# SCARA robot arm for bench assembly

## Who needs it and why
- Makers of small electrical and mechanical goods, who pick, place and press parts at a bench.
- They want a compact four-axis arm that one fitter can bolt down and connect in a morning.

## What it must do
- Reach 550 mm, and work in to 230 mm from the base axis.
- Swing at least 110° to each side.
- Vertical stroke 320 mm; any tool angle.
- Payload 5 kg at most, 2 kg in normal use. Gripper and part then have 0.01 kg m² about the roll axis.
- With 2 kg: 5 m/s in plan, 1 m/s vertically, 1,500°/s in roll.
- Press down with 150 N.
- Repeat within ±0.02 mm in plan.
- Run two shifts for five years, about 20,000 h.

## Limits
- At most 25 kg, and 950 mm above the table.
- Indoors, 5 to 40 °C, light dust, no washing down.
- ISO 10218-1. The load must not drop when power fails. After a stop, the operator must be able to free the vertical axis by hand.

## What it must fit
- Table: four M8 screws on a 150 mm square.
- Tool: ISO 9409-1-63-4-M6.
- Our separate controller: four 200 V servo drives, 850 W of motor power in all, and supplies of 24 V and 5 V. Its power cable ends in a 14-pole round bayonet plug, its signal cable in a 68-pole half-pitch D plug.
- For the gripper: a 15-pole D-sub and air tubes of 6, 6 and 4 mm, from base to outer arm.
- From there to the tool, a protected way for one 6 mm cable and two 6 mm tubes.

## Business
- 1,000 a year.
- Middle price class: cost matters, but not ahead of speed and accuracy.
- Processes and suppliers are open.

## Design

## Speed sets the ratios

The arms are 315 and 235 mm long, 550 mm together. With the elbow bent 140°, the tool axis stands √(315² + 235² − 2 × 315 × 235 × cos 40°) = 203 mm from the base axis, inside the 230 mm asked.

Servomotors at 5,000 rpm behind 80:1 and 50:1 give 375°/s and 600°/s. Stretched, that is 6.54 × 0.55 + 10.47 × 0.235 = 6.1 m/s. Ratios of 100:1 and 80:1 would give only 4.4 m/s.

For the lift, a 20 mm lead behind 1.5:1 gives 5,000 / 1.5 × 20 / 60 = 1,111 mm/s. Without the belt reduction, the motor's 0.48 N m makes 151 N before losses, which leaves nothing over the 150 N press.

## Where the drives and cables go

| Choice | Taken | Alternative, and why it loses |
|---|---|---|
| Elbow drive | Motor and strain wave reducer on the elbow axis | An output belt from the shoulder: 50 N m at 45 mm radius is 1,110 N. At 20 N per mm of width it needs 56 mm, and the beam is 44 mm deep |
| Lift and roll | One hollow shaft with screw and spline tracks, and two turning nuts | A separate screw: over 365 mm long, beside the shaft. At 45 mm offset the press puts 6.8 N m on its carriage. It is cheaper, but bulkier |
| Roll reduction | Two belt stages of 18:72 teeth, 16:1 | One stage: 18 teeth need 288, a Ø275 pulley in an arm about 119 mm wide |
| Cables | Outside, in a conduit from base to a swivel over the elbow | Through the joints: the bundle is Ø28, the shoulder reducer's input bore Ø14 |

## Four axes against their loads

The inertias for the first two axes are my estimates, with 2 kg and the arm stretched.

| Axis | Needs | Has |
|---|---|---|
| Shoulder | 3 kg m² to 6.5 rad/s in 0.2 s: 98 N m | 400 W motor; 63 N m rated, 137 peak |
| Elbow | 0.4 kg m² to 10.5 rad/s in 0.2 s: 21 N m | 150 W motor; 17 N m rated, 50 peak |
| Lift | 150 N | 150 W motor; 190 N rated, 550 peak |
| Roll | 0.01 kg m² to 26 rad/s in 0.05 s: 5.2 N m | 150 W motor; 6.9 N m rated, 12 peak |

The second roll belt sets that 12 N m: at 34.4 mm pitch radius it pulls 349 N, and 20 mm of width bears 400 N.

Both reducers have their own crossed roller bearings. The press tilts the elbow's by 150 × 0.235 = 35 N m, and side load on the shaft may add 30 N m, against a rating of 91 N m. Arm 1 is a ribbed beam, open below, with 6 mm walls. Near the shoulder, 150 N × 450 mm on about 5,900 mm³ is 11 MPa. The shoulder's peak torque puts 137 / (4 × 0.106) = 323 N across each table screw.

## A shaft that must not drop

The shaft is Ø20 with a Ø14 bore. Three 6 mm lines fill a 12.9 mm circle, so the gripper's cable and tubes run down inside. They enter by a Ø22 eye above the shaft and leave through the tool flange.

A 0.6 N m spring-applied brake sits on the lift motor. It holds 0.6 × 1.5 × 2π / 0.020 = 283 N; the load and about 1 kg of shaft and flange weigh 59 N. A button on the arm releases it from a 24 V line that no stop cuts.

The screw also tries to turn the shaft, with 59 × 0.020 / 2π = 0.19 N m. That reaches the roll motor as 0.012 N m, and only drag resists it. The roll motor must therefore have a spring-applied brake built in. That makes it longer, so the user panel and the roof above it must rise, and it draws more 24 V current.

Clamp collars with rubber bumpers end the travel 5 mm beyond each end of the stroke. Shoulder and elbow have stop blocks that meet bolts at ±130° and ±145°, 5° beyond the working range.

## Keeping the roll belts compact

The countershaft turns in two 6200 bearings, 28 mm apart between centres. Its large pulley is a hat over the bearing housing, so the first belt pulls between the bearings. The pinion overhangs below. I estimate 525 N on the lower bearing: (5,070 / 525)³ is 900 million turns, or 12,000 h at a constant 1,250 rpm. Over 20,000 h it may average 750 rpm, or three turns of the tool a second, which is more than picking and placing asks.

The second belt runs under the arm's deck, inside a moulded cover. Slots in the housing and motor plates tension all three belts.

## Twelve leads that twist

One grommet grips the leads in the base elbow and one in the swivel post. Between them they lie free. I estimate 220° of twist over 750 mm, 293° a metre, so the electrical leads are robot cable for 360° a metre. Two sheet legs carry swivel and user panel, which keeps that load off the plastic cover.

At the base, one rear plate carries every outside connector. The motors' power leads and the earths end on a bracket behind it, so they come off there. A relay board holds the cell that keeps the encoders' turn counts.

## Making 1,000 a year

| Pieces | Material | Process and what it asks |
|---|---|---|
| Base | A356 | Sand cast with a core, for the hollow column; 6 mm wall, seats machined |
| Arm 1, arm 2 frame | A356 | Gravity die cast; draft, then milled seats and bores |
| Top and bottom covers, shoulder cap | ABS | Injection moulded; drafted, nearly even walls |
| Flanges, spacers, swivel parts, tool flange | Aluminium 6061-T6 | Turned; holes drilled or milled afterwards |
| Made pulleys | Aluminium 6061-T6 | Turned from bar sold with the 3GT grooves, so no teeth are cut |
| Nut plate, lift motor mount | Aluminium 6061-T6 | Milled; the mount's motor and brake seats are bored in one set-up |
| Rear plate, plug bracket, user panel | Steel DC01 | Laser cut, bent where needed, zinc-plated; clinch nuts |
| Swivel legs, roll motor plate | Steel S235 | Laser cut, legs bent, zinc-plated |
| Stop blocks | Steel C45 | Milled, zinc-plated |
| Countershaft | 42CrMo4 | Turned and ground |
| Shaft tube | Aluminium 6063-T6 | Sawn tube, painted |

Motors, reducers, screw-spline shaft, brake, belts, bearings, conduit and connectors are bought.

## Building it and getting back in

The shoulder motor and reducer are joined to their ring and lowered into the base as one unit. Arm 1 follows, then the elbow reducer, arm 2 frame and elbow motor. The spline nut, countershaft and motors go into the open frame from above. The shaft follows, with its screw nut already on it. Two dowels align the plate that carries that nut. Tool flange, harness, swivel and top cover come next, and the rear plate closes the base last.

For service, the top cover lifts 80 mm up the swivel. That bares the lift belt, the first roll belt, the brake board and the plugs. The second roll belt is reached from below, with the bottom cover off.

## Check against the brief

| Target | Verdict |
|---|---|
| Reach 550, inner 230 mm | Met: 550 and 203 mm, outside the cable zone behind the base |
| Swing ±110°, any tool angle | Met: ±125°, ±360° |
| Stroke 320 mm | Met between the collars; see the table height below |
| 5 kg payload | To be tested: at reduced speed, for shaft bending |
| 5 m/s with 2 kg | Missed at depth: 6.1 m/s with the shaft up, 60% or 3.6 m/s at full stroke |
| 1 m/s lift, 1,500°/s roll | Met: 1.11 m/s, 1,875°/s |
| 150 N press | Met: 190 N rated |
| ±0.02 mm | To be tested; at 550 mm it is 7.5 arcseconds at the shoulder, so the reducer's repeatability must be checked first |
| 20,000 h | To be tested; the lower countershaft bearing falls short at constant top speed, but not at 750 rpm on average. Reducers, screw and belts still need a life sum, from torque and speed averaged over the buyer's cycle |
| 25 kg, 950 mm | Met: about 20 kg, and 857 mm without the gripper's lines, which loop above the eye |
| Indoor conditions | To be tested |
| ISO 10218-1 | Not shown: the risk assessment and the stop circuit's performance level are to be worked out, and whether the shoulder's stop bolt takes ½ × 3 × 6.5² = 63 J; if not, it needs a buffer |
| Load held without power | Missed so far: the lift brake holds, but roll has no brake yet |
| Freed by hand after a stop | Met while the controller supplies 24 V |
| Table, tool, controller | Met; motors total 400 + 3 × 150 = 850 W |
| One fitter, one morning | To be tried: about 20 kg to lift, four screws, the controller's two plugs and the gripper's lines |
| Gripper lines | Met from base to outer arm; missed in part beyond it, as they hang in the open between the user panel and the eye. A guard must enclose them there, with room for the 330 mm that the shaft draws in from stop to stop, and stay within 93 mm above the eye and clear of the conduit, which swings over the panel as the elbow bends |
| Middle price | Not costed; it needs quotes for the bought and made pieces |

These weak spots stay open:

- The controller must slow the arm with load and depth, to keep the shaft at 30 N m or less at the spline nut. Does the buyer need 5 m/s at full stroke too? It would take a thicker shaft, with larger nuts and perhaps a larger elbow reducer.
- The tool face travels from 272 mm above the table to 48 mm below it. The last part of the stroke needs a table edge or a plinth. Which can the buyer allow? A 48 mm plinth would leave only 45 of the 93 mm above the eye.
- Behind the base, the tool flange passes the conduit elbow by about 16 mm. The controller must bar larger grippers and the cable zone.
- Roll and swivel have no hard stops. A wrong turn count could overtwist the lines. The controller must therefore block roll after a lost count, until a fitter has untwisted the lines and reset it.

The model below still lacks the roll brake and the guard over the gripper's lines. It can't be released without both, nor before the buyer has answered on speed, which decides the shaft, and on the plinth, which limits the guard's height.

design.py (build123d, millimetres) builds the pieces and their assembly, and ends with product, the parts list, where each made piece names the folder of its shop programs. Its other words: bodies: what moves as one, the first standing still; joins: how the copies of a body hold; joints: a tree, each at 0 in the pose drawn; stops: copies that meet at the end of a range; couples: gears, screws, belts and cables; cables: drawn only; order: each copy with the way it comes from, and how far; show: about six seconds of the product at work; stands: false if it is held, hung or bolted down; mounted: what a wall, door or bench holds; slings: cloth or cord fast to two bodies; yearly: how many are made in a year; spec: the ratings, loads, sizes and flows of such a product; drives: what moves each axis; tools: tool points with their payload; unit: two parts of one bought reducer or screw. Part 1 of 5:

FILE: design.py
"""Four-axis SCARA arm, table mounted: 550 reach, 320 stroke, 5 kg payload."""

import functools
import math
from typing import NamedTuple

from build123d import *


UP, DOWN = (0, 0, 1), (0, 0, -1)
STAND = (Align.CENTER, Align.CENTER, Align.MIN)
PITCH = {3: 0.5, 4: 0.7, 5: 0.8, 6: 1, 8: 1.25}  # ISO metric coarse
CLEAR = {3: 3.4, 4: 4.5, 5: 5.5, 6: 6.6, 8: 9}  # ISO 273 medium
HEAD = {3: 5.5, 4: 7, 5: 8.5, 6: 10, 8: 13}  # ISO 4762
KEY = {3: 2.5, 4: 3, 5: 4, 6: 5, 8: 6}
WASHER = {3: (3.2, 7, 0.5), 4: (4.3, 9, 0.8)}  # ISO 7089
DOWEL_GRIP, DOWEL_PLAY = 0.02, 0.02  # a dowel is pressed into its lower piece and slides in the upper one
CLINCH = {3: (4.2, 6.3, 1.5), 4: (5.4, 7.9, 2), 5: (6.4, 8.7, 2)}  # self-clinching nuts: hole, head, height
PILOT_PLAY = 0.02  # off the radius of a spigot that centres a drive
POINT = 140  # drill point


class Holes(NamedTuple):
    """Like holes: their mouths, the way into the metal, and a counterbore (diameter, depth)."""
    kind: str
    at: list
    way: tuple
    d: float
    depth: float
    blind: bool = False
    sink: tuple = (0, 0)


def polar(r, angle):
    return r * math.cos(math.radians(angle)), r * math.sin(math.radians(angle))


def circle(r, angles, z=0, x=0):
    return [(x + polar(r, a)[0], polar(r, a)[1], z) for a in angles]


def spaced(count, first=0):
    return [first + k * 360 / count for k in range(count)]


def pairs(xs, y, z=0):
    return [(x, side * y, z) for x in xs for side in (-1, 1)]


def level(points, z):
    return [(p[0], p[1], z) for p in points]


def radial(kind, r, angle, z, d, depth, blind=False):
    return Holes(kind, circle(r, [angle], z), (*polar(-1, angle), 0), d, depth, blind)


def clinch_holes(nuts, thickness):
    return [Holes("drill", level(at, thickness), DOWN, CLINCH[d][0], thickness) for d, at in nuts.items()]


def slope(angle):
    return math.tan(math.radians(angle))


def belt_centres(small, large, teeth):
    """Distance between two pulleys that a belt of so many teeth spans."""
    step, span = (large - small) * BELT_PITCH / (2 * math.pi), teeth * BELT_PITCH / 3
    for _ in range(40):
        lean = math.asin(step / span)
        span = ((teeth - (small + large) / 2) * BELT_PITCH - 2 * step * lean) / (2 * math.cos(lean))
    return span


# Axes
ARM1, ARM2, STROKE = 315, 235, 320
J1_RANGE, J2_RANGE, J4_RANGE = 125, 140, 360
J1_STOP, J2_STOP = 130, 145  # where block and bolt meet; the controller stops each axis before
OVERTRAVEL = 5  # between each end of J3's working stroke and its hard stop; the shaft is drawn at rest on the upper stop
J3_TRAVEL = STROKE + 2 * OVERTRAVEL

# Heights above the table
BASE_TOP, ARM1_Z, FRAME_Z, SEAM_Z, ROOF_Z, TUBE_TOP, TOOL_Z = 308, 325, 398, 454, 576, 857, 277


class Motor(NamedTuple):
    side: float
    flange: float
    length: float
    encoder: float
    pilot: float
    pcd: float
    screw: int
    angles: tuple
    shaft: float
    magnet: float


class Reducer(NamedTuple):
    teeth_d: float
    spline_d: float
    spline_t: float
    outer_d: float
    length: float
    inner_pcd: float
    outer_pcd: float
    outer_count: int
    screw: int
    cam_t: float
    hub_d: float
    hub_l: float
    ratio: int


# Servomotors, with the usual 60 and 40 square faces
BIG_MOTOR = Motor(60, 7, 90, 35, 50, 70, 5, (45, 135, 225, 315), 14, 32)
SMALL_MOTOR = Motor(40, 5, 70, 25, 30, 46, 4, (45, 225), 8, 20)
MOTOR_SHAFT_L, MOTOR_PILOT_L, SHAFT_FLAT, PLUG_X, PLUG = 30, 2.5, 0.5, 7, (10, 7, 14)
BUSH_D, BUSH_L = 3, 2  # brass, under the second set screw of each motor shaft

# Hat-type strain wave reducers, sizes 25 and 20
J1_GEAR = Reducer(63.5, 85, 14, 110, 34, 77, 102, 12, 4, 9, 26, 10, 80)
J2_GEAR = Reducer(50.8, 70, 12, 90, 30, 62, 84, 8, 3, 8, 20, 12, 50)
GEAR_FLANGE, GEAR_INNER_ANGLES, GEAR_SET_Z = 3, spaced(12, 15), -5
CORD, GLAND, GLAND_W = 1.5, 1.15, 2  # O-rings, squeezed 23%
J1_GEAR_Z, J2_GEAR_Z = 317, 392  # outer face of the circular spline

# Base
FOOT, FOOT_T, FOOT_R, FOOT_PITCH, DRAFT = 180, 20, 13, 150, 1  # four M8 on a 150 square
COLUMN_D, COLUMN_WALL, COLUMN_FILLET = 160, 6, 4
NECK_D, NECK_Z = 120, 286  # flange inside the column's top
REAR_X, REAR_W, REAR_LEDGE, REAR_BLEND = -86, 108, 24, 8
OPENING_W, OPENING_Z = 94, 40  # behind the connector plate
WINDOW_X, WINDOW_Z, WINDOW_H, WINDOW_W, WINDOW_LAND = 68, 278, 31, 52, 57
LAND_Z, SILL_X, SILL_Z = 256.5, 62, 267  # lands beside the window and a sill under it, which its cover overlaps
RING_D, RING_T, RING_R, RING_SPIGOT, RING_BORE, RING_PLAY = 158, 16, 71, 3, 64, 0.06
J1_BOLT_ANGLE = 150
PLATE_T, PLATE_W, PLATE_Z = 2, 104, (25, 305)
PLATE_SCREWS = [(x, z) for x in (-46, 46) for z in (32, 298)]
BASE_HOLES = {
    "foot": Holes("drill", pairs((-FOOT_PITCH / 2, FOOT_PITCH / 2), FOOT_PITCH / 2, FOOT_T + 1), DOWN, 11, FOOT_T + 1, sink=(21, 2.5)),
    "locating": Holes("ream", pairs([78], 50, FOOT_T + 1), DOWN, 6, FOOT_T + 1),
    "ring": Holes("tap", circle(RING_R, spaced(4, 45), BASE_TOP), DOWN, 8, 15, True),
    "dowel": Holes("ream", circle(RING_R, [0], BASE_TOP), DOWN, 5 - DOWEL_GRIP, 7, True),
    "plate": Holes("tap", [(REAR_X, y, z) for y, z in PLATE_SCREWS], (1, 0, 0), 4, 8, True),
    "window": Holes("tap", pairs([WINDOW_X], 33, WINDOW_Z), (-1, 0, 0), 4, 7, True),
}
WINDOW_COVER = (78, 28, 1)

# J1 ring and motor flange
RING_FLOOR = J1_GEAR_Z - BASE_TOP
RING_PROFILE = [(RING_BORE / 2, -RING_SPIGOT, 0.5), (NECK_D / 2 - RING_PLAY, -RING_SPIGOT, 0.5), (NECK_D / 2 - RING_PLAY, 0), (RING_D / 2, 0, 0.5),
                (RING_D / 2, RING_T, 0.5), (J1_GEAR.spline_d / 2, RING_T, 0.5), (J1_GEAR.spline_d / 2, RING_FLOOR), (RING_BORE / 2, RING_FLOOR, 0.3)]
J1_FLANGE_D, J1_FLANGE_T, J1_FLANGE_R, J1_FLANGE_SPIGOT, J1_EARTH_ANGLE = 112, 8, 50, 4.5, 200
SPIGOT_SEAL, SPIGOT_GROOVE_Z = 61, 1.2  # O-rings round the flange's spigot and the motor's pilot keep the grease in
RING_HOLES = {
    "base": Holes("drill", level(BASE_HOLES["ring"].at, RING_T), DOWN, CLEAR[8], RING_T, sink=(14, 8.5)),
    "stops": Holes("tap", circle(RING_R, range(30, 360, 30), RING_T), DOWN, 8, RING_T),
    "reducer": Holes("drill", circle(J1_GEAR.inner_pcd / 2, GEAR_INNER_ANGLES, -RING_SPIGOT), UP, CLEAR[4], RING_SPIGOT + RING_FLOOR, sink=(8, 4.5)),
    "motor flange": Holes("tap", circle(J1_FLANGE_R, spaced(4), -RING_SPIGOT), UP, 4, 10, True),
    "dowel": Holes("ream", circle(RING_R, [0]), UP, 5 + DOWEL_PLAY, 7, True),
}
J1_FLANGE_PROFILE = [(BIG_MOTOR.pilot / 2, GLAND - J1_FLANGE_T, 0.3), (BIG_MOTOR.pilot / 2 + GLAND_W, GLAND - J1_FLANGE_T), (BIG_MOTOR.pilot / 2 + GLAND_W, -J1_FLANGE_T, 0.2),
                     (J1_FLANGE_D / 2, -J1_FLANGE_T, 0.5), (J1_FLANGE_D / 2, 0, 0.5), (RING_BORE / 2 - PILOT_PLAY, 0), (RING_BORE / 2 - PILOT_PLAY, J1_FLANGE_SPIGOT, 0.5), (BIG_MOTOR.pilot / 2, J1_FLANGE_SPIGOT, 0.5)]
J1_FLANGE_HOLES = {
    "ring": Holes("drill", circle(J1_FLANGE_R, spaced(4), -J1_FLANGE_T), UP, CLEAR[4], J1_FLANGE_T),
    "motor": Holes("tap", circle(BIG_MOTOR.pcd / 2, BIG_MOTOR.angles, -J1_FLANGE_T), UP, 5, J1_FLANGE_T),
    "earth": Holes("tap", circle(J1_FLANGE_R - 2, [J1_EARTH_ANGLE], -J1_FLANGE_T), UP, 4, J1_FLANGE_T),
}

# Connector plate, seen from behind: x to the right, y above the table
DUCT_AT, DUCT_HOLE = (0, 250), 44
DUCT_SCREWS = [(x, y) for x in (-35, 35) for y in (246, 277)]
BOARD_Y, BOARD_SIZE, BOARD_T, BOARD_POST = 158, (92, 122), 1.6, 12
BOARD_SCREWS, CELL_AT = pairs((-40, 40), 56), (-35, 20)
CELL_PEGS = Holes("drill", [(CELL_AT[0] + side * 6, CELL_AT[1] + side * 23.2, 0) for side in (1, -1)], UP, 2.6, BOARD_T)  # of the holder for an AA cell
SIGNAL_AT, SIGNAL_SIZE, SIGNAL_SHELL, SIGNAL_PITCH = (-38, 152), (10, 66), (51, 8), 59  # half-pitch D, 68 poles
USER_AT, DSUB_SHELL, DSUB_PITCH = (0, 108), (25.3, 8.4), 33.3  # D-sub DA-15
POWER_AT, POWER_D, POWER_PITCH = (-25, 70), 34, 30
SPARE_AT, SPARE_D = (11, 60), 16
BASE_AIR = {"white": (32, 81), "black": (11, 81), "small": (32, 60)}
AIR_TUBE, AIR_THREAD, AIR_NUT, AIR_INSIDE = {"white": 6, "black": 6, "small": 4}, {6: 14, 4: 12}, {6: 17, 4: 14}, 9  # push-in unions for 6 and 4 mm tube
MONITOR_AT, MONITOR_COVER, MONITOR_SCREWS, MONITOR_WINDOW = (6, 203), (36, 26, 1), [(-12, 4), (12, -7)], (3, 4)
EARTH_AT, BRACKET_SCREWS = (-29, 46), [(-40, 46), (40, 46)]
PLATE_NUTS = {3: [(MONITOR_AT[0] + x, MONITOR_AT[1] + y) for x, y in MONITOR_SCREWS], 4: [EARTH_AT], 5: DUCT_SCREWS}  # by thread

# Plug bracket, on two posts behind the connector plate, seen from inside the base. Each motor's lead unplugs here, and its shelf carries the earth bar
BRACKET_POST, BRACKET_T, BRACKET_W, BRACKET_LOW, SHELF_Y, SHELF_L = 55, 2, 90, 41, 78, 22
MOTOR_PLUGS = {axis: (34 - 16 * k, 61) for k, axis in enumerate(("J1", "J4", "J2", "J3"))}  # in the order in which the leads lie
RECEPTACLE, RECEPTACLE_Z, PLUG_SIDE, PLUG_Z = 12, (-10, 14), 9.6, (3, 25)  # 4 poles at 4.2 pitch
BAR_SIZE, BAR_Z, BAR_PITCH, BAR_HOLE_Z = (80, 8, 10), 14, 7.5, 4
EARTH_WAYS = {name: (3.5 - k) * BAR_PITCH for k, name in enumerate(("supply", *MOTOR_PLUGS, "plate", "arm", "base"))}  # one conductor in each
BAR_SCREWS = Holes("drill", [(side * 35, 0, BAR_SIZE[2]) for side in (-1, 1)], DOWN, CLEAR[4], BAR_SIZE[2])
SHELF_HOLES = Holes("drill", [(x, SHELF_Y, BAR_Z) for x, _, _ in BAR_SCREWS.at], (0, -1, 0), CLINCH[4][0], BRACKET_T)

# Arm 1, from the underside of the shoulder hub
SHOULDER_R, SHOULDER_H, ELBOW_R, ELBOW_Z, BEAM_Z, BEAM_EDGE = 63.5, 62, 53, (1, 63), (11, 55), 2
BEAM_WALL, RIB, RIB_X, RIB_RUN, POCKET_R, POCKET_DRAFT = 6, 5, (122, 208), 43, 6, 2
STOP_RIM_R, J2_BOLT_R, J2_BOLT_ANGLE = 67, 61, 171
SHOULDER_SEAT, SHOULDER_SCREW_Z, CAP_RECESS_D = J1_GEAR_Z + J1_GEAR.length - ARM1_Z, 50, 114
ELBOW_SEAT, ELBOW_SCREW_Z, ELBOW_RECESS_D = J2_GEAR_Z - J2_GEAR.length - ARM1_Z, 13, 94
SHOULDER_WELL, ELBOW_WELL, WEB_T, WEB_RELIEF, POST_D = 43, 35, 7, 3, 14
CAP_POST_Z, ELBOW_CAP_Z, ELBOW_CAP_D, ELBOW_CAP_T = 60, 5, 97, 1.5
BLOCK_L, BLOCK_PITCH, J1_BLOCK_X, J2_BLOCK_X, J1_BLOCK_T, J2_BLOCK_T, BLOCK_PAD_Z = 14, 20, 72, 61, 10, 9, 10.5
J1_BLOCK_W = 2 * (polar(RING_R, J1_BOLT_ANGLE - J1_STOP)[1] - HEAD[8] / 2)
J2_BLOCK_W = 2 * (polar(J2_BOLT_R, J2_BOLT_ANGLE - J2_STOP)[1] - HEAD[6] / 2)
ARM_HOLES = {
    "shoulder": Holes("drill", circle(J1_GEAR.outer_pcd / 2, spaced(J1_GEAR.outer_count), SHOULDER_SCREW_Z), DOWN, CLEAR[4], SHOULDER_SCREW_Z - SHOULDER_SEAT),
    "cap": Holes("tap", [(0, 0, CAP_POST_Z)], DOWN, 4, 9, True),
    "stops": Holes("tap", circle(J2_BOLT_R, [side * a for a in (127, 150, J2_BOLT_ANGLE) for side in (1, -1)], ELBOW_Z[1], ARM1), DOWN, 6, 10, True),
    "elbow": Holes("drill", circle(J2_GEAR.outer_pcd / 2, spaced(J2_GEAR.outer_count), ELBOW_SCREW_Z, ARM1), UP, CLEAR[3], ELBOW_SEAT - ELBOW_SCREW_Z),
    "elbow cap": Holes("tap", [(ARM1, 0, ELBOW_CAP_Z)], UP, 4, 9, True),
    "block": Holes("tap", pairs([J1_BLOCK_X], BLOCK_PITCH / 2, BLOCK_PAD_Z), UP, 5, 10, True),
}
CAP_D, CAP_RIM, CAP_CROWN, CAP_DISH_R, CAP_WALL, CAP_SEAT = 123, 3, 7, 26, 2, 3.5

# J2 flange and motor flange
J2_FLANGE_D, J2_FLANGE_T, J2_SPIGOT_D, J2_SPIGOT_H, J2_BORE, J2_SCREW_R, J2_DOWEL_R = 102, 9, 72, 4, 51, 42, 43
J2_FLANGE_FLOOR = J2_GEAR_Z - FRAME_Z
J2_FLANGE_PROFILE = [(J2_BORE / 2, J2_FLANGE_FLOOR, 0.3), (J2_GEAR.spline_d / 2, J2_FLANGE_FLOOR), (J2_GEAR.spline_d / 2, -J2_FLANGE_T, 0.5), (J2_FLANGE_D / 2, -J2_FLANGE_T, 0.5),
                     (J2_FLANGE_D / 2, 0, 0.5), (J2_SPIGOT_D / 2 - PILOT_PLAY, 0), (J2_SPIGOT_D / 2 - PILOT_PLAY, J2_SPIGOT_H, 0.5), (J2_BORE / 2, J2_SPIGOT_H, 0.5)]
J2_FLANGE_HOLES = {
    "reducer": Holes("drill", circle(J2_GEAR.inner_pcd / 2, GEAR_INNER_ANGLES, J2_SPIGOT_H), DOWN, CLEAR[3], J2_SPIGOT_H - J2_FLANGE_FLOOR, sink=(6, 3.5)),
    "motor flange": Holes("tap", circle(J2_GEAR.inner_pcd / 2, spaced(4), J2_SPIGOT_H), DOWN, 4, J2_SPIGOT_H - J2_FLANGE_FLOOR),
    "frame": Holes("tap", circle(J2_SCREW_R, spaced(6, 30)), DOWN, 5, J2_FLANGE_T),
    "dowel": Holes("ream", circle(J2_DOWEL_R, [0]), DOWN, 4 - DOWEL_GRIP, 5, True),
}
J2_MOUNT_D, J2_MOUNT_T = 70, 11
J2_MOUNT_PROFILE = [(SMALL_MOTOR.pilot / 2, -2.5, 0.5), (J2_BORE / 2 - PILOT_PLAY, -2.5, 0.5), (J2_BORE / 2 - PILOT_PLAY, 0), (J2_MOUNT_D / 2, 0, 0.5),
                    (J2_MOUNT_D / 2, J2_MOUNT_T, 0.5), (SMALL_MOTOR.pilot / 2, J2_MOUNT_T, 0.5)]
J2_MOUNT_HOLES = {
    "flange": Holes("drill", level(J2_FLANGE_HOLES["motor flange"].at, J2_MOUNT_T), DOWN, CLEAR[4], J2_MOUNT_T),
    "motor": Holes("tap", circle(SMALL_MOTOR.pcd / 2, SMALL_MOTOR.angles, J2_MOUNT_T), DOWN, 4, 8.2, True),
}

# Belt drives, 3GT: (small pulley, large pulley, belt) teeth; the made pulleys are turned from bar that is sold with these grooves
BELT_PITCH, BELT_BACK, BELT_LAND = 3, 0.9, 0.38
BELT_TOOTH = [(1.16, 0), (0.99, 0.06), (0.9, 0.22), (0.79, 0.57), (0.61, 0.88), (0, 1.14)]  # half a tooth, and of its groove, as (across, deep): arcs of R0.25, R1.52 and R0.85
LIFT_BELT, FIRST_BELT, SECOND_BELT = (32, 48, 88), (18, 72, 84), (18, 72, 137)
NARROW_BELT, WIDE_BELT, LEAD = 9, 20, 20  # the belts bear 20 N of pull for each mm of their width
J3_X = ARM2 - belt_centres(*LIFT_BELT)
COUNTER_X = ARM2 - belt_centres(*SECOND_BELT)
J4_X = COUNTER_X - belt_centres(*FIRST_BELT)
J3_PLATE_Z, J4_PLATE_Z, SECOND_BELT_Z = SEAM_Z, 440, 403
PULLEY_GAP, PULLEY_RIM, PULLEY_FACE, PULLEY_HUB, PULLEY_HUB_D = 5.5, 1, 10.5, 6.5, 20
PULLEY_MID = PULLEY_GAP + PULLEY_RIM + PULLEY_FACE / 2
PULLEY_END = PULLEY_GAP + 2 * PULLEY_RIM + PULLEY_FACE
PULLEY_SET_Z = PULLEY_END + PULLEY_HUB / 2
MOTOR_PLATE, MOTOR_PLATE_SLOTS, SLOT_TRAVEL = (49, 95, 5), pairs((-15, 15), 41), 4
MOTOR_PLATE_HOLES = {"motor": Holes("tap", circle(SMALL_MOTOR.pcd / 2, SMALL_MOTOR.angles, MOTOR_PLATE[2]), DOWN, 4, MOTOR_PLATE[2])}

# J3 brake. The motor's mount is one piece with three posts under it; their recess centres the brake, and is bored in one set-up with the motor's seat.
# The brake's hub is locked on the motor's shaft, and the disc floats on its square. Together the two seats leave 0.05 off centre, and the disc has 0.8 of room
BRAKE_D, BRAKE_T, BRAKE_BORE, BRAKE_DROP, BRAKE_SCREWS, BRAKE_LEAD_ANGLE = 50, 14, 20, 14, circle(21, spaced(3)), 90
DISC_D, DISC_Z, DISC_ROOM = 34, (-10, -7.5), 0.8
BRAKE_HUB_D, BRAKE_HUB_Z, BRAKE_COLLAR, BRAKE_SQUARE = 16, PULLEY_END + 0.5, 6, 12
BRAKE_SET_Z = BRAKE_HUB_Z + BRAKE_COLLAR / 2
BRAKE_HOLES = Holes("drill", level(BRAKE_SCREWS, -BRAKE_T), UP, CLEAR[3], BRAKE_T, sink=(6, 3.2))
MOUNT_W, MOUNT_D, MOUNT_ROOM_D, MOUNT_H, MOUNT_WINDOW, MOUNT_WINDOWS = 55, 54, 36, BRAKE_DROP + 2, 26, spaced(3, 60)
MOUNT_HOLES = {
    "motor": Holes("tap", circle(SMALL_MOTOR.pcd / 2, [180 - a for a in SMALL_MOTOR.angles], MOTOR_PLATE[2]), DOWN, 4, 6.5, True),
    "brake": Holes("tap", level(BRAKE_SCREWS, -BRAKE_DROP), UP, 3, 7, True),
}


def pitch_r(teeth):
    return teeth * BELT_PITCH / (2 * math.pi)


def tip_r(teeth):
    return pitch_r(teeth) - BELT_LAND


def bar_r(teeth):
    """Where a pulley's profile runs outside the bar."""
    return tip_r(teeth) + 0.5


# Countershaft, in two 6200 bearings with spacers between them; its pulley is a hat over the housing, so that the first belt pulls between the bearings
COUNTER_D, COUNTER_HEAD, PINION_T, PINION_BORE, PINION_GRIP = 10, 2, WIDE_BELT + 1, 10.5, 0.03  # journal k5; the pinion is pressed on, and clamped against the head
RIM_D, RIM_T, RIM_HUB_D, RIM_L, RIM_BORE = 21, 1, 14, 3, COUNTER_D + 0.1
COUNTER_BEARING, BEARING_W, BEARING_GAP, BEARING_LIP = 30, 9, 19, 26
PINION_Z = SECOND_BELT_Z - PINION_T / 2
BEARING_Z, BEARING_STACK = PINION_Z + PINION_T + RIM_L, 2 * BEARING_W + BEARING_GAP
WHEEL_T, WHEEL_WEB, WHEEL_RIM_D, WHEEL_ROOM_D, WHEEL_CROWN_D = 11, 4, 60, 39, 44
WHEEL_BORE, WHEEL_BOSS_D, WHEEL_HUB_D, WHEEL_HUB_L, KEYWAY_R = COUNTER_D + 0.02, 16, 22, 22, COUNTER_D / 2 + 1.4
WHEEL_Z = J4_PLATE_Z + MOTOR_PLATE[2] - PULLEY_MID - WHEEL_T / 2
WHEEL_HUB_Z = BEARING_Z + BEARING_STACK - WHEEL_Z
WHEEL_ROOF, WHEEL_H, END_WASHER_T = WHEEL_HUB_Z + 4.5, WHEEL_HUB_Z + WHEEL_HUB_L, 3
COUNTER_L, PINION_SEAT_L = WHEEL_Z + WHEEL_H - 0.5 - PINION_Z, PINION_T - 0.5
KEY_W, KEY_L, KEY_DEPTH, KEY_Z = 3, 18, 1.8, COUNTER_L - 10
COUNTER_PROFILE = [(0, -COUNTER_HEAD), (RIM_D / 2, -COUNTER_HEAD, 0.3), (RIM_D / 2, 0, 0.3), ((PINION_BORE + PINION_GRIP) / 2, 0), ((PINION_BORE + PINION_GRIP) / 2, PINION_SEAT_L - 1),
                   (COUNTER_D / 2, PINION_SEAT_L), (COUNTER_D / 2, COUNTER_L, 0.5), (0, COUNTER_L)]
COUNTER_HOLES = {"end": Holes("tap", [(0, 0, COUNTER_L)], DOWN, 4, 10, True)}
PINION_PROFILE = [(PINION_BORE / 2, 0, 0.5), (bar_r(SECOND_BELT[0]), 0), (bar_r(SECOND_BELT[0]), PINION_T), (PINION_BORE / 2, PINION_T, 0.5)]
RIM_PROFILE = [(RIM_BORE / 2, 0, 0.3), (RIM_D / 2, 0, 0.3), (RIM_D / 2, RIM_T), (RIM_HUB_D / 2, RIM_T), (RIM_HUB_D / 2, RIM_L, 0.2), (RIM_BORE / 2, RIM_L)]
INNER_SPACER, OUTER_SPACER = [[(bore / 2, 0, 0.3), (d / 2, 0, 0.3), (d / 2, BEARING_GAP, 0.3), (bore / 2, BEARING_GAP, 0.3)] for bore, d in ((RIM_BORE, RIM_HUB_D), (BEARING_LIP, COUNTER_BEARING - 0.2))]
WHEEL_PROFILE = [(WHEEL_BORE / 2, 0), (bar_r(FIRST_BELT[1]), 0), (bar_r(FIRST_BELT[1]), WHEEL_T), (WHEEL_CROWN_D / 2, WHEEL_T), (WHEEL_CROWN_D / 2, WHEEL_ROOF + WHEEL_WEB, 1),
                 (WHEEL_HUB_D / 2, WHEEL_ROOF + WHEEL_WEB), (WHEEL_HUB_D / 2, WHEEL_H, 0.5), (WHEEL_BORE / 2, WHEEL_H, 0.5)]
WHEEL_HOLLOW = [(0, 0), (WHEEL_RIM_D / 2, 0), (WHEEL_RIM_D / 2, WHEEL_T - WHEEL_WEB), (WHEEL_ROOM_D / 2, WHEEL_T - WHEEL_WEB), (WHEEL_ROOM_D / 2, WHEEL_ROOF), (WHEEL_BOSS_D / 2, WHEEL_ROOF),
                (WHEEL_BOSS_D / 2, WHEEL_HUB_Z), (WHEEL_BORE / 2 + 0.3, WHEEL_HUB_Z), (WHEEL_BORE / 2 - 0.2, WHEEL_HUB_Z + 0.5), (0, WHEEL_HUB_Z + 0.5)]
WHEEL_SET = radial("tap", WHEEL_HUB_D / 2, 0, WHEEL_H - 7, 4, WHEEL_HUB_D / 2 - COUNTER_D / 2 + 1)  # over the key, against its play
DECK_Z, HOUSING_D, HOUSING_EAR, HOUSING_FLANGE_D, HOUSING_T, HOUSING_W, HOUSING_SLOT = 420, 36, 25.5, 62, 5, 38, 3
HOUSING_LIP = BEARING_Z - DECK_Z
HOUSING_TOP, CLIP_Z, CLIP_GROOVE = HOUSING_LIP + BEARING_STACK + 3.5, HOUSING_LIP + BEARING_STACK, (31.4, 1.3)  # groove for DIN 472, 30
HOUSING_PROFILE = [(BEARING_LIP / 2, HOUSING_LIP - 1.5), (HOUSING_D / 2, HOUSING_LIP - 1.5, 0.5), (HOUSING_D / 2, 0), (HOUSING_FLANGE_D / 2, 0, 0.3), (HOUSING_FLANGE_D / 2, HOUSING_T, 0.3),
                   (HOUSING_D / 2, HOUSING_T), (HOUSING_D / 2, HOUSING_TOP, 0.5), (COUNTER_BEARING / 2, HOUSING_TOP, 0.5), (COUNTER_BEARING / 2, HOUSING_LIP), (BEARING_LIP / 2, HOUSING_LIP)]
WHEEL_HOLES = {"web": Holes("drill", circle(HOUSING_EAR, spaced(6, 30), WHEEL_T - WHEEL_WEB), UP, 6, WHEEL_WEB)}  # a key reaches the housing's screws through them

# Ball screw spline, 20 x 20 with a 14 bore; nuts with 48 bodies and 64 flanges, the spline nut with a long nose
SHAFT_D, SHAFT_BORE, SHAFT_Z, SHAFT_L, HELIX_Z = 20, 14, 310, 540, 45
NUT_D, NUT_FLANGE_D, NUT_FLANGE_T, NUT_RING_L, NUT_SCREWS = 48, 64, 7, 21, circle(28, spaced(6, 30))
NOSE_D, NOSE_Z, SPLINE_NUT_L, SPLINE_COLLAR_Z, SPLINE_COLLAR_T, SPLINE_SCREWS = 36, 357, 76, 388, 7, circle(21, spaced(6))
SCREW_NUT_D, SCREW_NUT_L, SCREW_NUT_PILOT, SCREW_NUT_SCREWS = 38, 45, 25, circle(15.5, spaced(6))
SCREW_PULLEY_T = 11
SCREW_NUT_Z = J3_PLATE_Z + MOTOR_PLATE[2] - PULLEY_MID + SCREW_PULLEY_T / 2
SCREW_PULLEY_PROFILE = [(SCREW_NUT_PILOT / 2, -SCREW_PULLEY_T, 0.3), (bar_r(LIFT_BELT[1]), -SCREW_PULLEY_T), (bar_r(LIFT_BELT[1]), 0), (SCREW_NUT_PILOT / 2, 0, 0.3)]
SCREW_PULLEY_HOLES = {"nut": Holes("drill", level(SCREW_NUT_SCREWS, -SCREW_PULLEY_T), UP, CLEAR[3], SCREW_PULLEY_T)}
CUP_WEB, CUP_D, CUP_TEETH = 4, 60, (PINION_Z - SPLINE_COLLAR_Z, PINION_Z + PINION_T - SPLINE_COLLAR_Z)
CUP_PROFILE = [(NOSE_D / 2, -CUP_WEB, 0.3), (CUP_D / 2, -CUP_WEB, 0.5), (CUP_D / 2, CUP_TEETH[0]), (bar_r(SECOND_BELT[1]), CUP_TEETH[0]), (bar_r(SECOND_BELT[1]), CUP_TEETH[1]),
               (NUT_D / 2 + 1, CUP_TEETH[1], 0.5), (NUT_D / 2 + 1, 0), (NOSE_D / 2, 0, 0.3)]
CUP_HOLES = {"nut": Holes("drill", level(SPLINE_SCREWS, -CUP_WEB), UP, CLEAR[3], CUP_WEB)}
SPLINE_PLATE_T, LOBE_R, LOBES = 6, 4.5, circle(36.5, (65, 180, 295))
SPLINE_PLATE_HOLES = {
    "nut": Holes("tap", level(NUT_SCREWS, SPLINE_PLATE_T), DOWN, 4, SPLINE_PLATE_T),
    "frame": Holes("drill", level(LOBES, SPLINE_PLATE_T), DOWN, CLEAR[4], SPLINE_PLATE_T),
}
NUT_PLATE_T, NUT_PLATE_FEET, NUT_PLATE_R = 16, [(38.5, 0, 0), *pairs([-28], 39)], 4.2
NUT_BOSS_D, NUT_PLATE_H = 65, 34  # a boss holds the screw nut's bearing at the nut's upper end, 62 above the spline nut's
NUT_DOWELS = pairs([-19.5], 36.5)  # reamed in one set-up with the frame's bore, which centres the spline nut, and with the plate's, which centres the screw nut
NUT_PLATE_HOLES = {
    "nut": Holes("tap", level(NUT_SCREWS, NUT_PLATE_H), DOWN, 4, 8, True),
    "frame": Holes("drill", level(NUT_PLATE_FEET, NUT_PLATE_T), DOWN, CLEAR[4], NUT_PLATE_T),
    "dowels": Holes("ream", level(NUT_DOWELS, NUT_PLATE_T), DOWN, 4 + DOWEL_PLAY, NUT_PLATE_T),
}

# Stop collars and tool flange
COLLAR_D, COLLAR_T, BUMPER_T, BUMPER_BORE, SLIT, CLAMP_X = 40, 15, 5, 19.5, 1, 14.5
LOWER_COLLAR_Z = NOSE_Z - BUMPER_T - COLLAR_T  # it butts on the tool flange
UPPER_COLLAR_Z = SCREW_NUT_Z + SCREW_NUT_L + J3_TRAVEL + BUMPER_T
COLLAR_PROFILE = [(SHAFT_D / 2, 0, 0.5), (COLLAR_D / 2, 0, 0.5), (COLLAR_D / 2, COLLAR_T, 0.5), (SHAFT_D / 2, COLLAR_T, 0.5)]
TOOL_T, TOOL_H, TOOL_SLIT_Z, TOOL_CLAMP_Z, TOOL_SLIT, TOOL_SLIT_X = 16, 60, 38, 47, 2, 2
TOOL_WINDOW = (8, TOOL_T + 1, SHAFT_Z - TOOL_Z - 1)  # wholly below the shaft's end
TOOL_D, TOOL_PCD, TOOL_RECESS, TOOL_PIN_ANGLE = 80, 63, (40, 6), 105  # ISO 9409-1-63-4-M6: rim h8, recess and pin hole H7
TOOL_PROFILE = [(SHAFT_BORE / 2, TOOL_RECESS[1], 0.5), (TOOL_RECESS[0] / 2, TOOL_RECESS[1]), (TOOL_RECESS[0] / 2, 0, 0.5), (TOOL_D / 2, 0, 0.5), (TOOL_D / 2, TOOL_T, 0.5), (COLLAR_D / 2, TOOL_T),
                (COLLAR_D / 2, TOOL_H, 0.5), (SHAFT_D / 2, TOOL_H, 0.5), (SHAFT_D / 2, SHAFT_Z - TOOL_Z), (SHAFT_BORE / 2, SHAFT_Z - TOOL_Z)]
TOOL_SIDE_PINS = (205, 260)
TOOL_HOLES = {
    "tool": Holes("tap", circle(TOOL_PCD / 2, spaced(4, TOOL_PIN_ANGLE - 45) + spaced(4)), UP, 6, TOOL_T),  # the standard's four, and four on the axes
    "pin": Holes("ream", circle(TOOL_PCD / 2, [TOOL_PIN_ANGLE]), UP, 6, TOOL_T),
    "small pins": Holes("ream", circle(35, (30, *TOOL_SIDE_PINS)), UP, 4, TOOL_T),
}
TOOL_RIM_HOLES = [radial("tap", TOOL_D / 2, a, TOOL_T / 2 + 2, 4, 5.5, True) for a in TOOL_SIDE_PINS]  # for set screws on the tool's pins
TOOL_SET = radial("tap", COLLAR_D / 2, 180, TOOL_CLAMP_Z, 5, 10.5)


def clamp_holes(z, side):
    """Across the slit: a sunk clearance hole on one side, and the thread on the other."""
    mouth = COLLAR_D / 2 - 2
    return [Holes("drill", [(CLAMP_X, side * mouth, z)], (0, -side, 0), CLEAR[4], mouth, sink=(7.5, mouth - 5)),
            Holes("tap", [(CLAMP_X, 0, z)], (0, -side, 0), 4, mouth - 2)]


# Arm 2 in plan, from the elbow axis: a rear and a nose circle, joined by arcs, and a narrower tail
REAR_CIRCLE, NOSE_CIRCLE, FLANK_R = (2.5, 53), (236, 47), 800
TAIL_X, TAIL_W, TAIL_R, TAIL_FRONT, TAIL_BLEND = -89, 46, 30, 10, 6
LUGS, LUG_R, LUG_ROOT, LUG_H = [(44, 64), (192.5, 59.5)], 5.5, 10.5, 9.5
REAR_LUG = -95.5

# Arm 2 frame, from its seat on the J2 flange
FRAME_H, FRAME_DRAFT, FRAME_WALL, FRAME_PAD, FRAME_FLOOR, FRAME_BOSS_R = SEAM_Z - FRAME_Z, 1.5, 4, 6, 13, 50.5
TAIL_CHAMFER, PAD_REAR, FRAME_FILLET, FRAME_EDGE = (-61, 19), (80, 35), 2.5, 1.2
CHANNEL_H, CHANNEL_R, DECK_H, DECK_R = 16.5, (14, 39.2), 20.5, (34, 42.5)  # the way of the second belt
SEAT_H, HOUSING_HOLE, OPENING_FLOOR, BOSS_R = DECK_Z - FRAME_Z, 40.5, CHANNEL_H - 2, 5
SIDE_PAD = (199, 32, 48)  # under each flank: its middle, its length, and how far out it reaches
LEG_SCREWS, BRAKE_BOARD_X, BRAKE_BOARD, BRAKE_BOARD_SCREWS, FRAME_EARTH = pairs((-13, 13), 40), -57, (26, 74), pairs([0], 32), [(112, 45, 0), (121, 45, 0)]
TAIL_CORNERS = pairs([-19], 43)  # filled, where the tail's wall meets the body's
PAN_SCREWS = pairs([77], 24) + pairs([150], 28)
LUG_SCREWS = [(REAR_LUG, 0, 0), *[(x, side * y, 0) for x, y in LUGS for side in (-1, 1)]]
FRAME_HOLES = {
    "flange": Holes("drill", level(J2_FLANGE_HOLES["frame"].at, FRAME_FLOOR), DOWN, CLEAR[5], FRAME_FLOOR, sink=(10, 1.5)),
    "lugs": Holes("tap", level(LUG_SCREWS, FRAME_H), DOWN, 4, 8.2, True),
    "legs": Holes("tap", level(LEG_SCREWS, FRAME_H), DOWN, 4, 10, True),
    "J4 plate": Holes("tap", [(J4_X + x, y, J4_PLATE_Z - FRAME_Z) for x, y, _ in MOTOR_PLATE_SLOTS], DOWN, 4, 10, True),
    "J3 plate": Holes("tap", [(J3_X + x, y, FRAME_H) for x, y, _ in MOTOR_PLATE_SLOTS], DOWN, 4, 10, True),
    "nut plate": Holes("tap", [(ARM2 + x, y, FRAME_H) for x, y, _ in NUT_PLATE_FEET], DOWN, 4, 11, True),
    "nut dowels": Holes("ream", [(ARM2 + x, y, FRAME_H) for x, y, _ in NUT_DOWELS], DOWN, 4 - DOWEL_GRIP, 6, True),
    "earth": Holes("tap", level(FRAME_EARTH, FRAME_H), DOWN, 4, 10, True),
    "board": Holes("tap", [(BRAKE_BOARD_X + x, y, FRAME_H) for x, y, _ in BRAKE_BOARD_SCREWS], DOWN, 3, 8, True),
    "housing": Holes("tap", pairs([COUNTER_X], HOUSING_EAR, SEAT_H), DOWN, 4, 10, True),
    "spline plate": Holes("tap", [(ARM2 + x, y, SEAT_H) for x, y, _ in LOBES], DOWN, 4, 7.5, True),
    "dowel": Holes("ream", circle(J2_DOWEL_R, [0]), UP, 4 + DOWEL_PLAY, 7, True),
    "block": Holes("tap", pairs([J2_BLOCK_X], BLOCK_PITCH / 2), UP, 5, FRAME_FLOOR),
    "pan": Holes("tap", PAN_SCREWS, UP, 4, 7.5, True),
    "user": Holes("tap", pairs((85, 135), 47, FRAME_PAD), UP, 4, FRAME_FLOOR - FRAME_PAD),
    "side pads": Holes("tap", pairs((SIDE_PAD[0] - 10, SIDE_PAD[0] + 10), SIDE_PAD[2] - 4.5), UP, 4, 7.5, True),
}

# Top cover, from the seam
COVER_H, COVER_TAPER, COVER_WALL, COVER_EDGE, TAIL_TAPER = ROOF_Z - SEAM_Z, 6, 2.5, 3, 9
COVER_FILLET = COVER_WALL / 2  # inside, where roofs and walls meet
LUG_HOLE, LUG_SINK, LUG_SEAT = 4.8, 8, 5  # ISO 273 coarse and DIN 974, for M4: the five screws go in whichever way the moulding has shrunk
LUG_POCKET = LUG_SINK / 2 + 1.2  # from the screw to the hollow behind it
HOOD, TAIL_ROOF = [(150, COVER_H), (215, 110), (290, 80)], [(-95, 70), (-57, 93), (-10, 105)]
BLISTER_AT, BLISTER_TILT, BLISTER = (149, -24, COVER_H - 0.5), 12, [(0, 70, 32, 0), (7, 46, 14, 6)]
BOSS_D, BOSS_TOP, BOSS_BLEND, SPIGOT_L = 52, COVER_H + 1, 4, 12
TUBE_D, TUBE_WALL, TUBE_GLUE, TUBE_CAP_T, TUBE_SCREW_Z = 50, 1.5, 0.1, 7, 3.5
TUBE_L, TUBE_BORE = TUBE_TOP - SEAM_Z - BOSS_TOP, TUBE_D - 2 * TUBE_WALL
SPIGOT_BORE = TUBE_BORE - 2 * TUBE_GLUE - 4  # of the cover's spigot, at its end
TUBE_PROFILE = [(TUBE_BORE / 2, 0, 0.3), (TUBE_D / 2, 0, 0.3), (TUBE_D / 2, TUBE_L, 0.3), (TUBE_BORE / 2, TUBE_L, 0.3)]
TUBE_ANGLES = spaced(3, 280)
TUBE_HOLES = [radial("drill", TUBE_D / 2, a, TUBE_L - TUBE_SCREW_Z, 3.1, TUBE_WALL + 0.5) for a in TUBE_ANGLES]
TUBE_CAP_EYE = 22  # sits right over the end of the raised shaft, and lets the tool's wires and air tubes slide into it
TUBE_CAP_PROFILE = [(TUBE_CAP_EYE / 2, 0, 2), (TUBE_CAP_EYE / 2, -TUBE_CAP_T, 2), (TUBE_BORE / 2 - 0.1, -TUBE_CAP_T, 0.5), (TUBE_BORE / 2 - 0.1, 0, 0.3)]
TUBE_CAP_HOLES = [radial("tap", TUBE_BORE / 2, a, -TUBE_SCREW_Z, 3, 9, True) for a in TUBE_ANGLES]

# User panel, under the roof; it runs back under the swivel and stands on its legs, so that no lead hangs on the cover
PANEL_FRONT, PANEL_W, PANEL_T, PANEL_WINDOW, PANEL_SCREWS = 146, 64, 2, (57, 108, 57), pairs((50, 113), 27)
PANEL_AIR = {"white": (81, -18), "black": (98, 15), "small": (80, 19)}
PANEL_DSUB, BUTTON_AT, BUTTON_D, LAMP_AT, LAMP_D, LAMP_BEZEL = (64, 0), (99, -17), 12, (129, 0), 22, 30
PANEL_Z = ROOF_Z - COVER_WALL - PANEL_T
PANEL_EARTH = (128, 24)
PANEL_NUTS = {4: [*PANEL_SCREWS, PANEL_EARTH]}
PANEL_EAR_R = 7  # an ear round each front nut gives it the sheet that it clinches into
TAB_X, TAB_W, TAB_H, TAB_Y, TAB_SLOT = 42, 26, 42, PANEL_W / 2 + PANEL_T, (5, 3)  # bent down at each side; the harness is tied to them
BUNDLE_W, BUNDLE_H, BUNDLE_Z, TIE_W, TIE_T, TIE_HEAD = 12, 15, 543.5, 3.6, 1.2, (6.4, 4.6, 6.2)
TAB_SLOTS = [(TAB_X, BUNDLE_Z - PANEL_Z + side * (BUNDLE_H + 1) / 2) for side in (1, -1)]
REAR_TAB_X, REAR_TAB_W, REAR_TAB_H, REAR_TIE_Z, REAR_BUNDLE = -25, 24, 58, 523, (5.5, 14)  # a third tab takes the three leads that go down behind the J2 motor
REAR_SLOTS = [(side * (REAR_BUNDLE[1] + 1) / 2, REAR_TIE_Z - PANEL_Z) for side in (1, -1)]
MOTOR_TIE_Z = 485

# Bottom cover, from the frame's underside
PAN_WALL, PAN_DEPTH, PAN_EDGE, PAN_R, PAN_CORNER, PAN_WELL = 2, 10.5, 2.5, 41, 6, 8.2

PAN_FILLET = PAN_WALL / 2  # in the corners of the neck
PAN_STEPS, PAN_NECK_R, PAN_MOUTH, PAN_GREASE = (12, 21, 34), 23.5, 38, (*polar(33, -70), 5)

# Conduit swivel, on two 6808 bearings, and the legs that carry it
LEG_T, LEG_R, LEG_W, LEG_Y, LEG_FOOT, LEG_INNER = 3, 3, 38, 30, 44.5, 8
POST_Z, LEG_H = PANEL_Z + PANEL_T, PANEL_Z - SEAM_Z
SWIVEL_D, SWIVEL_NECK, SWIVEL_BORE, THIN_D, THIN_W, SNAP_WIRE = 58, 40, 35, 52, 7, 2.5
POST_BASE, POST_H, POST_FOOT_D, POST_FOOT_H = 7.5, 46, 54, COVER_WALL + 0.1
POST_PROFILE = [(SWIVEL_BORE / 2, 0, 1), (POST_FOOT_D / 2, 0, 0.3), (POST_FOOT_D / 2, POST_FOOT_H), (SWIVEL_D / 2, POST_FOOT_H, 0.3), (SWIVEL_D / 2, POST_BASE, 0.3),
                (SWIVEL_NECK / 2, POST_BASE), (SWIVEL_NECK / 2, POST_H, 0.5), (SWIVEL_BORE / 2, POST_H, 1)]
POST_SCREWS = circle(23.5, [side * a for a in (52, 128) for side in (1, -1)])
POST_HOLES = {"legs": Holes("tap", POST_SCREWS, UP, 3, POST_BASE)}
LEG_HOLES = [Holes("drill", [p for p in LEG_SCREWS if p[1] > 0], UP, CLEAR[4], LEG_T), Holes("drill", level([p for p in POST_SCREWS if p[1] > 0], LEG_H), DOWN, CLEAR[3], LEG_T)]
SPACER_T, SPACER_BAND, SPACER_NECK = 20, 5.3, 43
SPACER_PROFILE = [(SWIVEL_NECK / 2 + 0.03, 0, 0.5), (SWIVEL_D / 2, 0, 0.3), (SWIVEL_D / 2, SPACER_BAND, 0.3), (SPACER_NECK / 2, SPACER_BAND), (SPACER_NECK / 2, SPACER_T), (SWIVEL_NECK / 2 + 0.03, SPACER_T, 0.3)]
SPACER_SET = radial("tap", SWIVEL_D / 2, -68, SPACER_BAND / 2, 3, 9.5)
SNAP_Z = POST_BASE + SPACER_T + 2 * THIN_W
# A bush under the bearings keeps the sleeve down. The sleeve's screws stand in its waist, and are only run in lightly
RETAINER_H, RETAINER_BORE, WAIST_D, WAIST_Z = 14, SPACER_NECK + 0.8, 50, (2.4, 12.6)
RETAINER_PROFILE = [(RETAINER_BORE / 2, 0, 0.3), (THIN_D / 2 - 0.05, 0, 0.3), (THIN_D / 2 - 0.05, RETAINER_H, 0.3), (RETAINER_BORE / 2, RETAINER_H, 2)]
SLEEVE_Z, SLEEVE_D, SLEEVE_BAND, SLEEVE_CONE, SLEEVE_H, DUCT_THREAD, DUCT_THREAD_L = POST_Z + POST_BASE + SPACER_T - RETAINER_H, 68, 15, 22, 45, (50, 1.5), 12
SLEEVE_SEAT = RETAINER_H + 2 * THIN_W
SLEEVE_PROFILE = [(THIN_D / 2, 0, 0.5), (SLEEVE_D / 2, 0, 0.5), (SLEEVE_D / 2, SLEEVE_BAND), (SWIVEL_D / 2, SLEEVE_CONE), (SWIVEL_D / 2, SLEEVE_H, 1), (DUCT_THREAD[0] / 2, SLEEVE_H),
                  (DUCT_THREAD[0] / 2, SLEEVE_SEAT), (THIN_D / 2, SLEEVE_SEAT)]
SLEEVE_SETS = [radial("tap", SLEEVE_D / 2, a, z, 4, 8.5) for a, z in ((-48, 4.5), (-48, 10.5), (132, 10.5))]
# The cover lifts 80 over the sleeve, as far as the elbow lets it, which bares the belts, the brake board, the plugs, the earth lugs and the legs' feet. With the plugs and those screws out,
# cover, panel and swivel come off as one and hang on the conduit; the elbow stays screwed in. A flush ring, which stays on the panel, fills the cover's hole
ROOF_HOLE = SLEEVE_D + 1

# Conduit and its elbows
DUCT_D, DUCT_ROOT, DUCT_WALL, DUCT_PITCH, DUCT_BORE = 44.6, 39, 1, 6, 35
DUCT_CREST, DUCT_FLANK = 0.55, 0.08  # as parts of the pitch
DUCT_GROOVE, LATCH_BARB = (1 + DUCT_CREST) / 2, 0.6  # the middle of the first groove; an elbow's latches catch in the second
DUCT_TIE_W, DUCT_TIE_D, DUCT_TIE_WAVES = 2.5, 43.6, 4  # a tie lies in the first groove outside each elbow
SOCKET_D, SOCKET_L, SOCKET_DEPTH = 56, 45, 24
BASE_BEND_X, BASE_SOCKET_Z, BASE_ELBOW_D, BASE_ELBOW_FLANGE, BASE_ELBOW_WEB = -123, 330, 52, (88, 218, 292, 6), 283
TOP_BEND, TOP_RISE, TOP_ELBOW_D = 46, 50, 43
DUCT_Z = SLEEVE_Z + SLEEVE_H + TOP_RISE
TOP_SOCKET_X = ARM1 - TOP_BEND - SOCKET_L
DUCT_PATH = [(BASE_BEND_X, BASE_SOCKET_Z - SOCKET_DEPTH), (BASE_BEND_X, BASE_SOCKET_Z + 2), (-112, 407), (-71, 506), (6, 606), (106, 665), (173, 680), (TOP_SOCKET_X - 4, DUCT_Z), (TOP_SOCKET_X + SOCKET_DEPTH, DUCT_Z)]

# The harness: each lead's diameter, and its lane in the conduit (sideways, outward). One grommet grips it in the base's elbow and one in the swivel's post, so that it moves in smooth bores only.
# J2 and the swing of the arch twist the 750 between them by 220 degrees at most, or 295 a metre; its leads are robot cable for 360 a metre
HARNESS = {
    "small air tube": (4, polar(11, 10)), "user wires": (6, polar(11, 50)), "J4 encoder": (4.5, polar(11, 90)), "J3 encoder": (4.5, polar(11, 130)), "J3 power": (5.5, polar(11, 170)),
    "J2 power": (5.5, polar(11, 210)), "control": (4, polar(11, 250)), "J2 encoder": (4.5, polar(11, 290)), "black air tube": (6, polar(11, 330)),
    "J4 power": (5.5, polar(4, 30)), "white air tube": (6, polar(4, 150)), "arm earth": (2.5, polar(4, 270)),
}
BASE_ELBOW_BORE, GROMMET_T, GROMMET_SQUEEZE = 42, 10, 1.2
GROMMET_COLLAR = (40, 2)  # of the upper one, under the legs: it takes the harness's pull


# Sketches and features that many pieces use

def corners(profile):
    """The profile's points, with a chamfer where a point has a third number."""
    out = []
    for k, point in enumerate(profile):
        here = Vector(*point[:2])
        beside = [profile[k - 1], profile[(k + 1) % len(profile)]] if len(point) > 2 else []
        out += [tuple(here + (Vector(*p[:2]) - here).normalized() * point[2])[:2] for p in beside] or [point]
    return out


def outline(points, plane=Plane.XY):
    return Face(Wire.make_polygon([plane.from_local_coords((*p, 0)) for p in points]))


def turn(profile, x=0, mode=Mode.ADD):
    """Revolves a profile of (radius, z) about an upright axis."""
    revolve(outline([(x + r, z) for r, z in corners(profile)], Plane.XZ), Axis((x, 0, 0), UP), mode=mode)


def disc(d, low, high, at=(0, 0), mode=Mode.ADD):
    with Locations((at[0], at[1], low)):
        Cylinder(d / 2, high - low, align=STAND, mode=mode)


def block(xs, ys, zs, mode=Mode.ADD):
    with Locations((min(xs), min(ys), min(zs))):
        Box(*(abs(b - a) for a, b in (xs, ys, zs)), align=Align.MIN, mode=mode)


def rounded(w, h, r, x=0, y=0, z=0):
    with BuildSketch(Plane.XY.offset(z)) as sketch:
        with Locations((x, y)):
            RectangleRounded(w, h, r)
    return sketch.sketch.face()


def hull(first, second, z=0):
    """Two circles (x, radius) on the x axis and their tangents."""
    (x1, r1), (x2, r2) = first, second
    angle = math.degrees(math.acos((r1 - r2) / (x2 - x1)))
    (a, b), (c, d) = circle(r1, (angle, -angle), z, x1), circle(r2, (angle, -angle), z, x2)
    return Face(Wire([Edge.make_three_point_arc(a, (x1 - r1, 0, z), b), Edge.make_line(b, d), Edge.make_three_point_arc(d, (x2 + r2, 0, z), c), Edge.make_line(c, a)]))


def tapered_hull(first, second, low, high, growth, mode=Mode.ADD):
    """The hull at low, grown by so much at high."""
    loft([hull(first, second, low), hull(*[(x, r + growth) for x, r in (first, second)], high)], ruled=True, mode=mode)


def pilot_depth(holes):
    return holes.depth + (2 * PITCH[holes.d] if holes.kind == "tap" else 0.6 * (holes.kind == "ream")) * holes.blind


def pilot_d(holes):
    return {"drill": holes.d, "ream": round(holes.d - 0.2, 1), "tap": round(holes.d - PITCH.get(holes.d, 0) + 0.01, 1)}[holes.kind]


def seats(holes, lift=0):
    """Where the screws of these holes bear."""
    way = Vector(holes.way)
    return [Location(Plane(Vector(p) + way * (holes.sink[1] - lift), z_dir=-way)) for p in holes.at]


def drill(*groups):
    for holes in groups:
        r, core, (sink_d, sink_depth) = holes.d / 2, pilot_d(holes) / 2, holes.sink
        mouth = [(sink_d / 2, 0), (sink_d / 2, -sink_depth), (r, -sink_depth)] if sink_d else [(r, 0)]
        tip = [(core, -holes.depth), (core, -pilot_depth(holes))] if holes.blind and core < r else []
        end = pilot_depth(holes) + core / slope(POINT / 2) * holes.blind
        tool = Solid.revolve(outline([(0, 0), *mouth, (r, -holes.depth), *tip, (0, -end)], Plane.XZ), 360, Axis.Z)
        with Locations(*seats(holes, sink_depth)):
            add(tool, mode=Mode.SUBTRACT)


def turned(profile, *holes):
    with BuildPart() as piece:
        turn(profile)
        drill(*holes)
    return piece.part


def ring(bore, outside, low, high):
    return turned([(bore / 2, low), (outside / 2, low), (outside / 2, high), (bore / 2, high)])


def plate(sketch, thickness, *holes):
    with BuildPart() as piece:
        extrude(sketch, thickness, dir=UP)
        drill(*holes)
    return piece.part


def pierce(d, points):
    with Locations(*[p[:2] for p in points]):
        Circle(d / 2, mode=Mode.SUBTRACT)


def toothed_wire(places):
    """Belt teeth, or the grooves that take them, with the lands between; each place turns (across, deep) into a point."""
    tooth = [(-u, deep) for u, deep in BELT_TOOTH] + BELT_TOOTH[-2::-1]
    rows = [[place(*p) for p in tooth] for place in places]
    return Wire([edge for row, after in zip(rows, rows[1:] + rows[:1])
                 for edge in (*[Edge.make_three_point_arc(*row[k:k + 3]) for k in range(0, len(row) - 1, 2)], Edge.make_line(row[-1], after[0]))])


def pulley_plan(teeth, z=0):
    """The section of toothed bar; a land stands on the x axis."""
    r = tip_r(teeth)
    groove = lambda middle, u, deep: (*polar(r - deep, middle + math.degrees(math.asin(u / (r - deep)))), z)
    return Face(toothed_wire([functools.partial(groove, middle) for middle in spaced(teeth, 180 / teeth)]))


def turn_from_bar(teeth, profile):
    """What a turned profile leaves of toothed bar."""
    heights = [p[1] for p in profile]
    extrude(pulley_plan(teeth, min(heights) - 1), max(heights) - min(heights) + 2, dir=UP)
    turn(profile, mode=Mode.INTERSECT)


# Base

def foot_plan():
    half, bulge = FOOT / 2, FOOT / 2 * slope(DRAFT)
    with BuildSketch() as plan:
        Polygon((half, -half), (half + bulge, 0), (half, half), (-half, half), (-half - bulge, 0), (-half, -half), align=None)
        fillet([v for v in plan.vertices() if abs(v.Y) > 1], FOOT_R)
    return plan.face()


def flare(r, blend=COLUMN_FILLET, low=1, floor=FOOT_T + 0.1, top=BASE_TOP, draft=0):
    """A wall at r, with its fillet down onto the floor that it stands on."""
    toe, heel = (r + blend, 0, floor), (r, 0, floor + blend)
    return Wire([Edge.make_three_point_arc(toe, (r + 0.3 * blend, 0, floor + 0.3 * blend), heel),
                 *Wire.make_polygon([heel, (r - draft, 0, top), (0, 0, top), (0, 0, low), (r + blend, 0, low), toe], False).edges()])


def rear_blend(side):
    """The fillet where a wall of the rear housing runs into the column."""
    y = REAR_W / 2 + REAR_BLEND
    centre = Vector(-math.sqrt((COLUMN_D / 2 + REAR_BLEND) ** 2 - y ** 2), side * y, BASE_TOP)
    ways = [Vector(0, -side, 0), Vector(-centre.X, -centre.Y, 0).normalized()]
    a, middle, b = [centre + way * REAR_BLEND for way in (ways[0], (ways[0] + ways[1]).normalized(), ways[1])]
    return Face(Wire([Edge.make_three_point_arc(a, middle, b), *Wire.make_polygon([b, b + ways[1] * 2, a + ways[0] * 2, a], False).edges()]))


@functools.cache
def base_body():
    """The solid outside of the base; it parts on y = 0, so the foot is drafted toward its sides."""
    ridge = FOOT_T + FOOT / 2 * slope(DRAFT)
    with BuildPart() as base:
        extrude(foot_plan(), ridge + 1, dir=UP)
        chamfer(base.edges().group_by(Axis.Z)[-1], 3.5)
        extrude(outline([(-FOOT, 2 * FOOT_T - ridge), (0, ridge), (FOOT, 2 * FOOT_T - ridge), (FOOT, 2 * ridge), (-FOOT, 2 * ridge)], Plane.YZ), FOOT, both=True, mode=Mode.SUBTRACT)
        revolve(Face(flare(COLUMN_D / 2)), Axis.Z)
        for side in (90, -90):
            extrude(Face(flare(REAR_W / 2)).rotate(Axis.Z, side), -REAR_X, dir=(-1, 0, 0))
            extrude(rear_blend(side / 90), BASE_TOP - FOOT_T + 1, dir=DOWN)
        block((REAR_X - PLATE_T, 0), (-REAR_W / 2, REAR_W / 2), (1, REAR_LEDGE))
    return base.part


@functools.cache
def base_room(neck=NECK_D, past=0):
    """The hollow of the base, which the core forms; it runs on by past at its three openings."""
    inner = COLUMN_D / 2 - COLUMN_WALL
    with BuildPart() as room:
        turn([(0, -past), (inner, -past), (inner, NECK_Z, 5), (neck / 2, NECK_Z), (neck / 2, BASE_TOP + past), (0, BASE_TOP + past)])
        for side in (1, -1):  # lands for the window cover's screws
            block((WINDOW_LAND, COLUMN_D), (side * WINDOW_W / 2, side * COLUMN_D), (LAND_Z, NECK_Z), Mode.SUBTRACT)
        block((SILL_X, COLUMN_D), (-WINDOW_W / 2, WINDOW_W / 2), (LAND_Z, SILL_Z), Mode.SUBTRACT)
        extrude(Plane.YZ.offset(REAR_X - past) * rounded(OPENING_W, NECK_Z - 1 - OPENING_Z, 4, 0, (NECK_Z - 1 + OPENING_Z) / 2), past - REAR_X - 40, dir=(1, 0, 0))
    return room.part


def make_base():
    with BuildPart() as base:
        add(base_body())
        add(base_room(past=1), mode=Mode.SUBTRACT)
        turn([(0, BASE_TOP - 0.6), (NECK_D / 2 - 0.1, BASE_TOP - 0.6), (NECK_D / 2 + 0.5, BASE_TOP), (0, BASE_TOP)], mode=Mode.SUBTRACT)
        block((WINDOW_X, COLUMN_D), (-COLUMN_D, COLUMN_D), (WINDOW_Z - WINDOW_H / 2, WINDOW_Z + WINDOW_H / 2), Mode.SUBTRACT)
        drill(*BASE_HOLES.values())
    return base.part


def window_cover_flat():
    with BuildSketch() as flat:
        RectangleRounded(*WINDOW_COVER[:2], 2)
        pierce(CLEAR[4], [(y, 0) for _, y, _ in BASE_HOLES["window"].at])
    return flat.face()


def make_window_cover():
    return plate(window_cover_flat(), WINDOW_COVER[2])


def make_j1_ring():
    return turned(RING_PROFILE, *RING_HOLES.values())
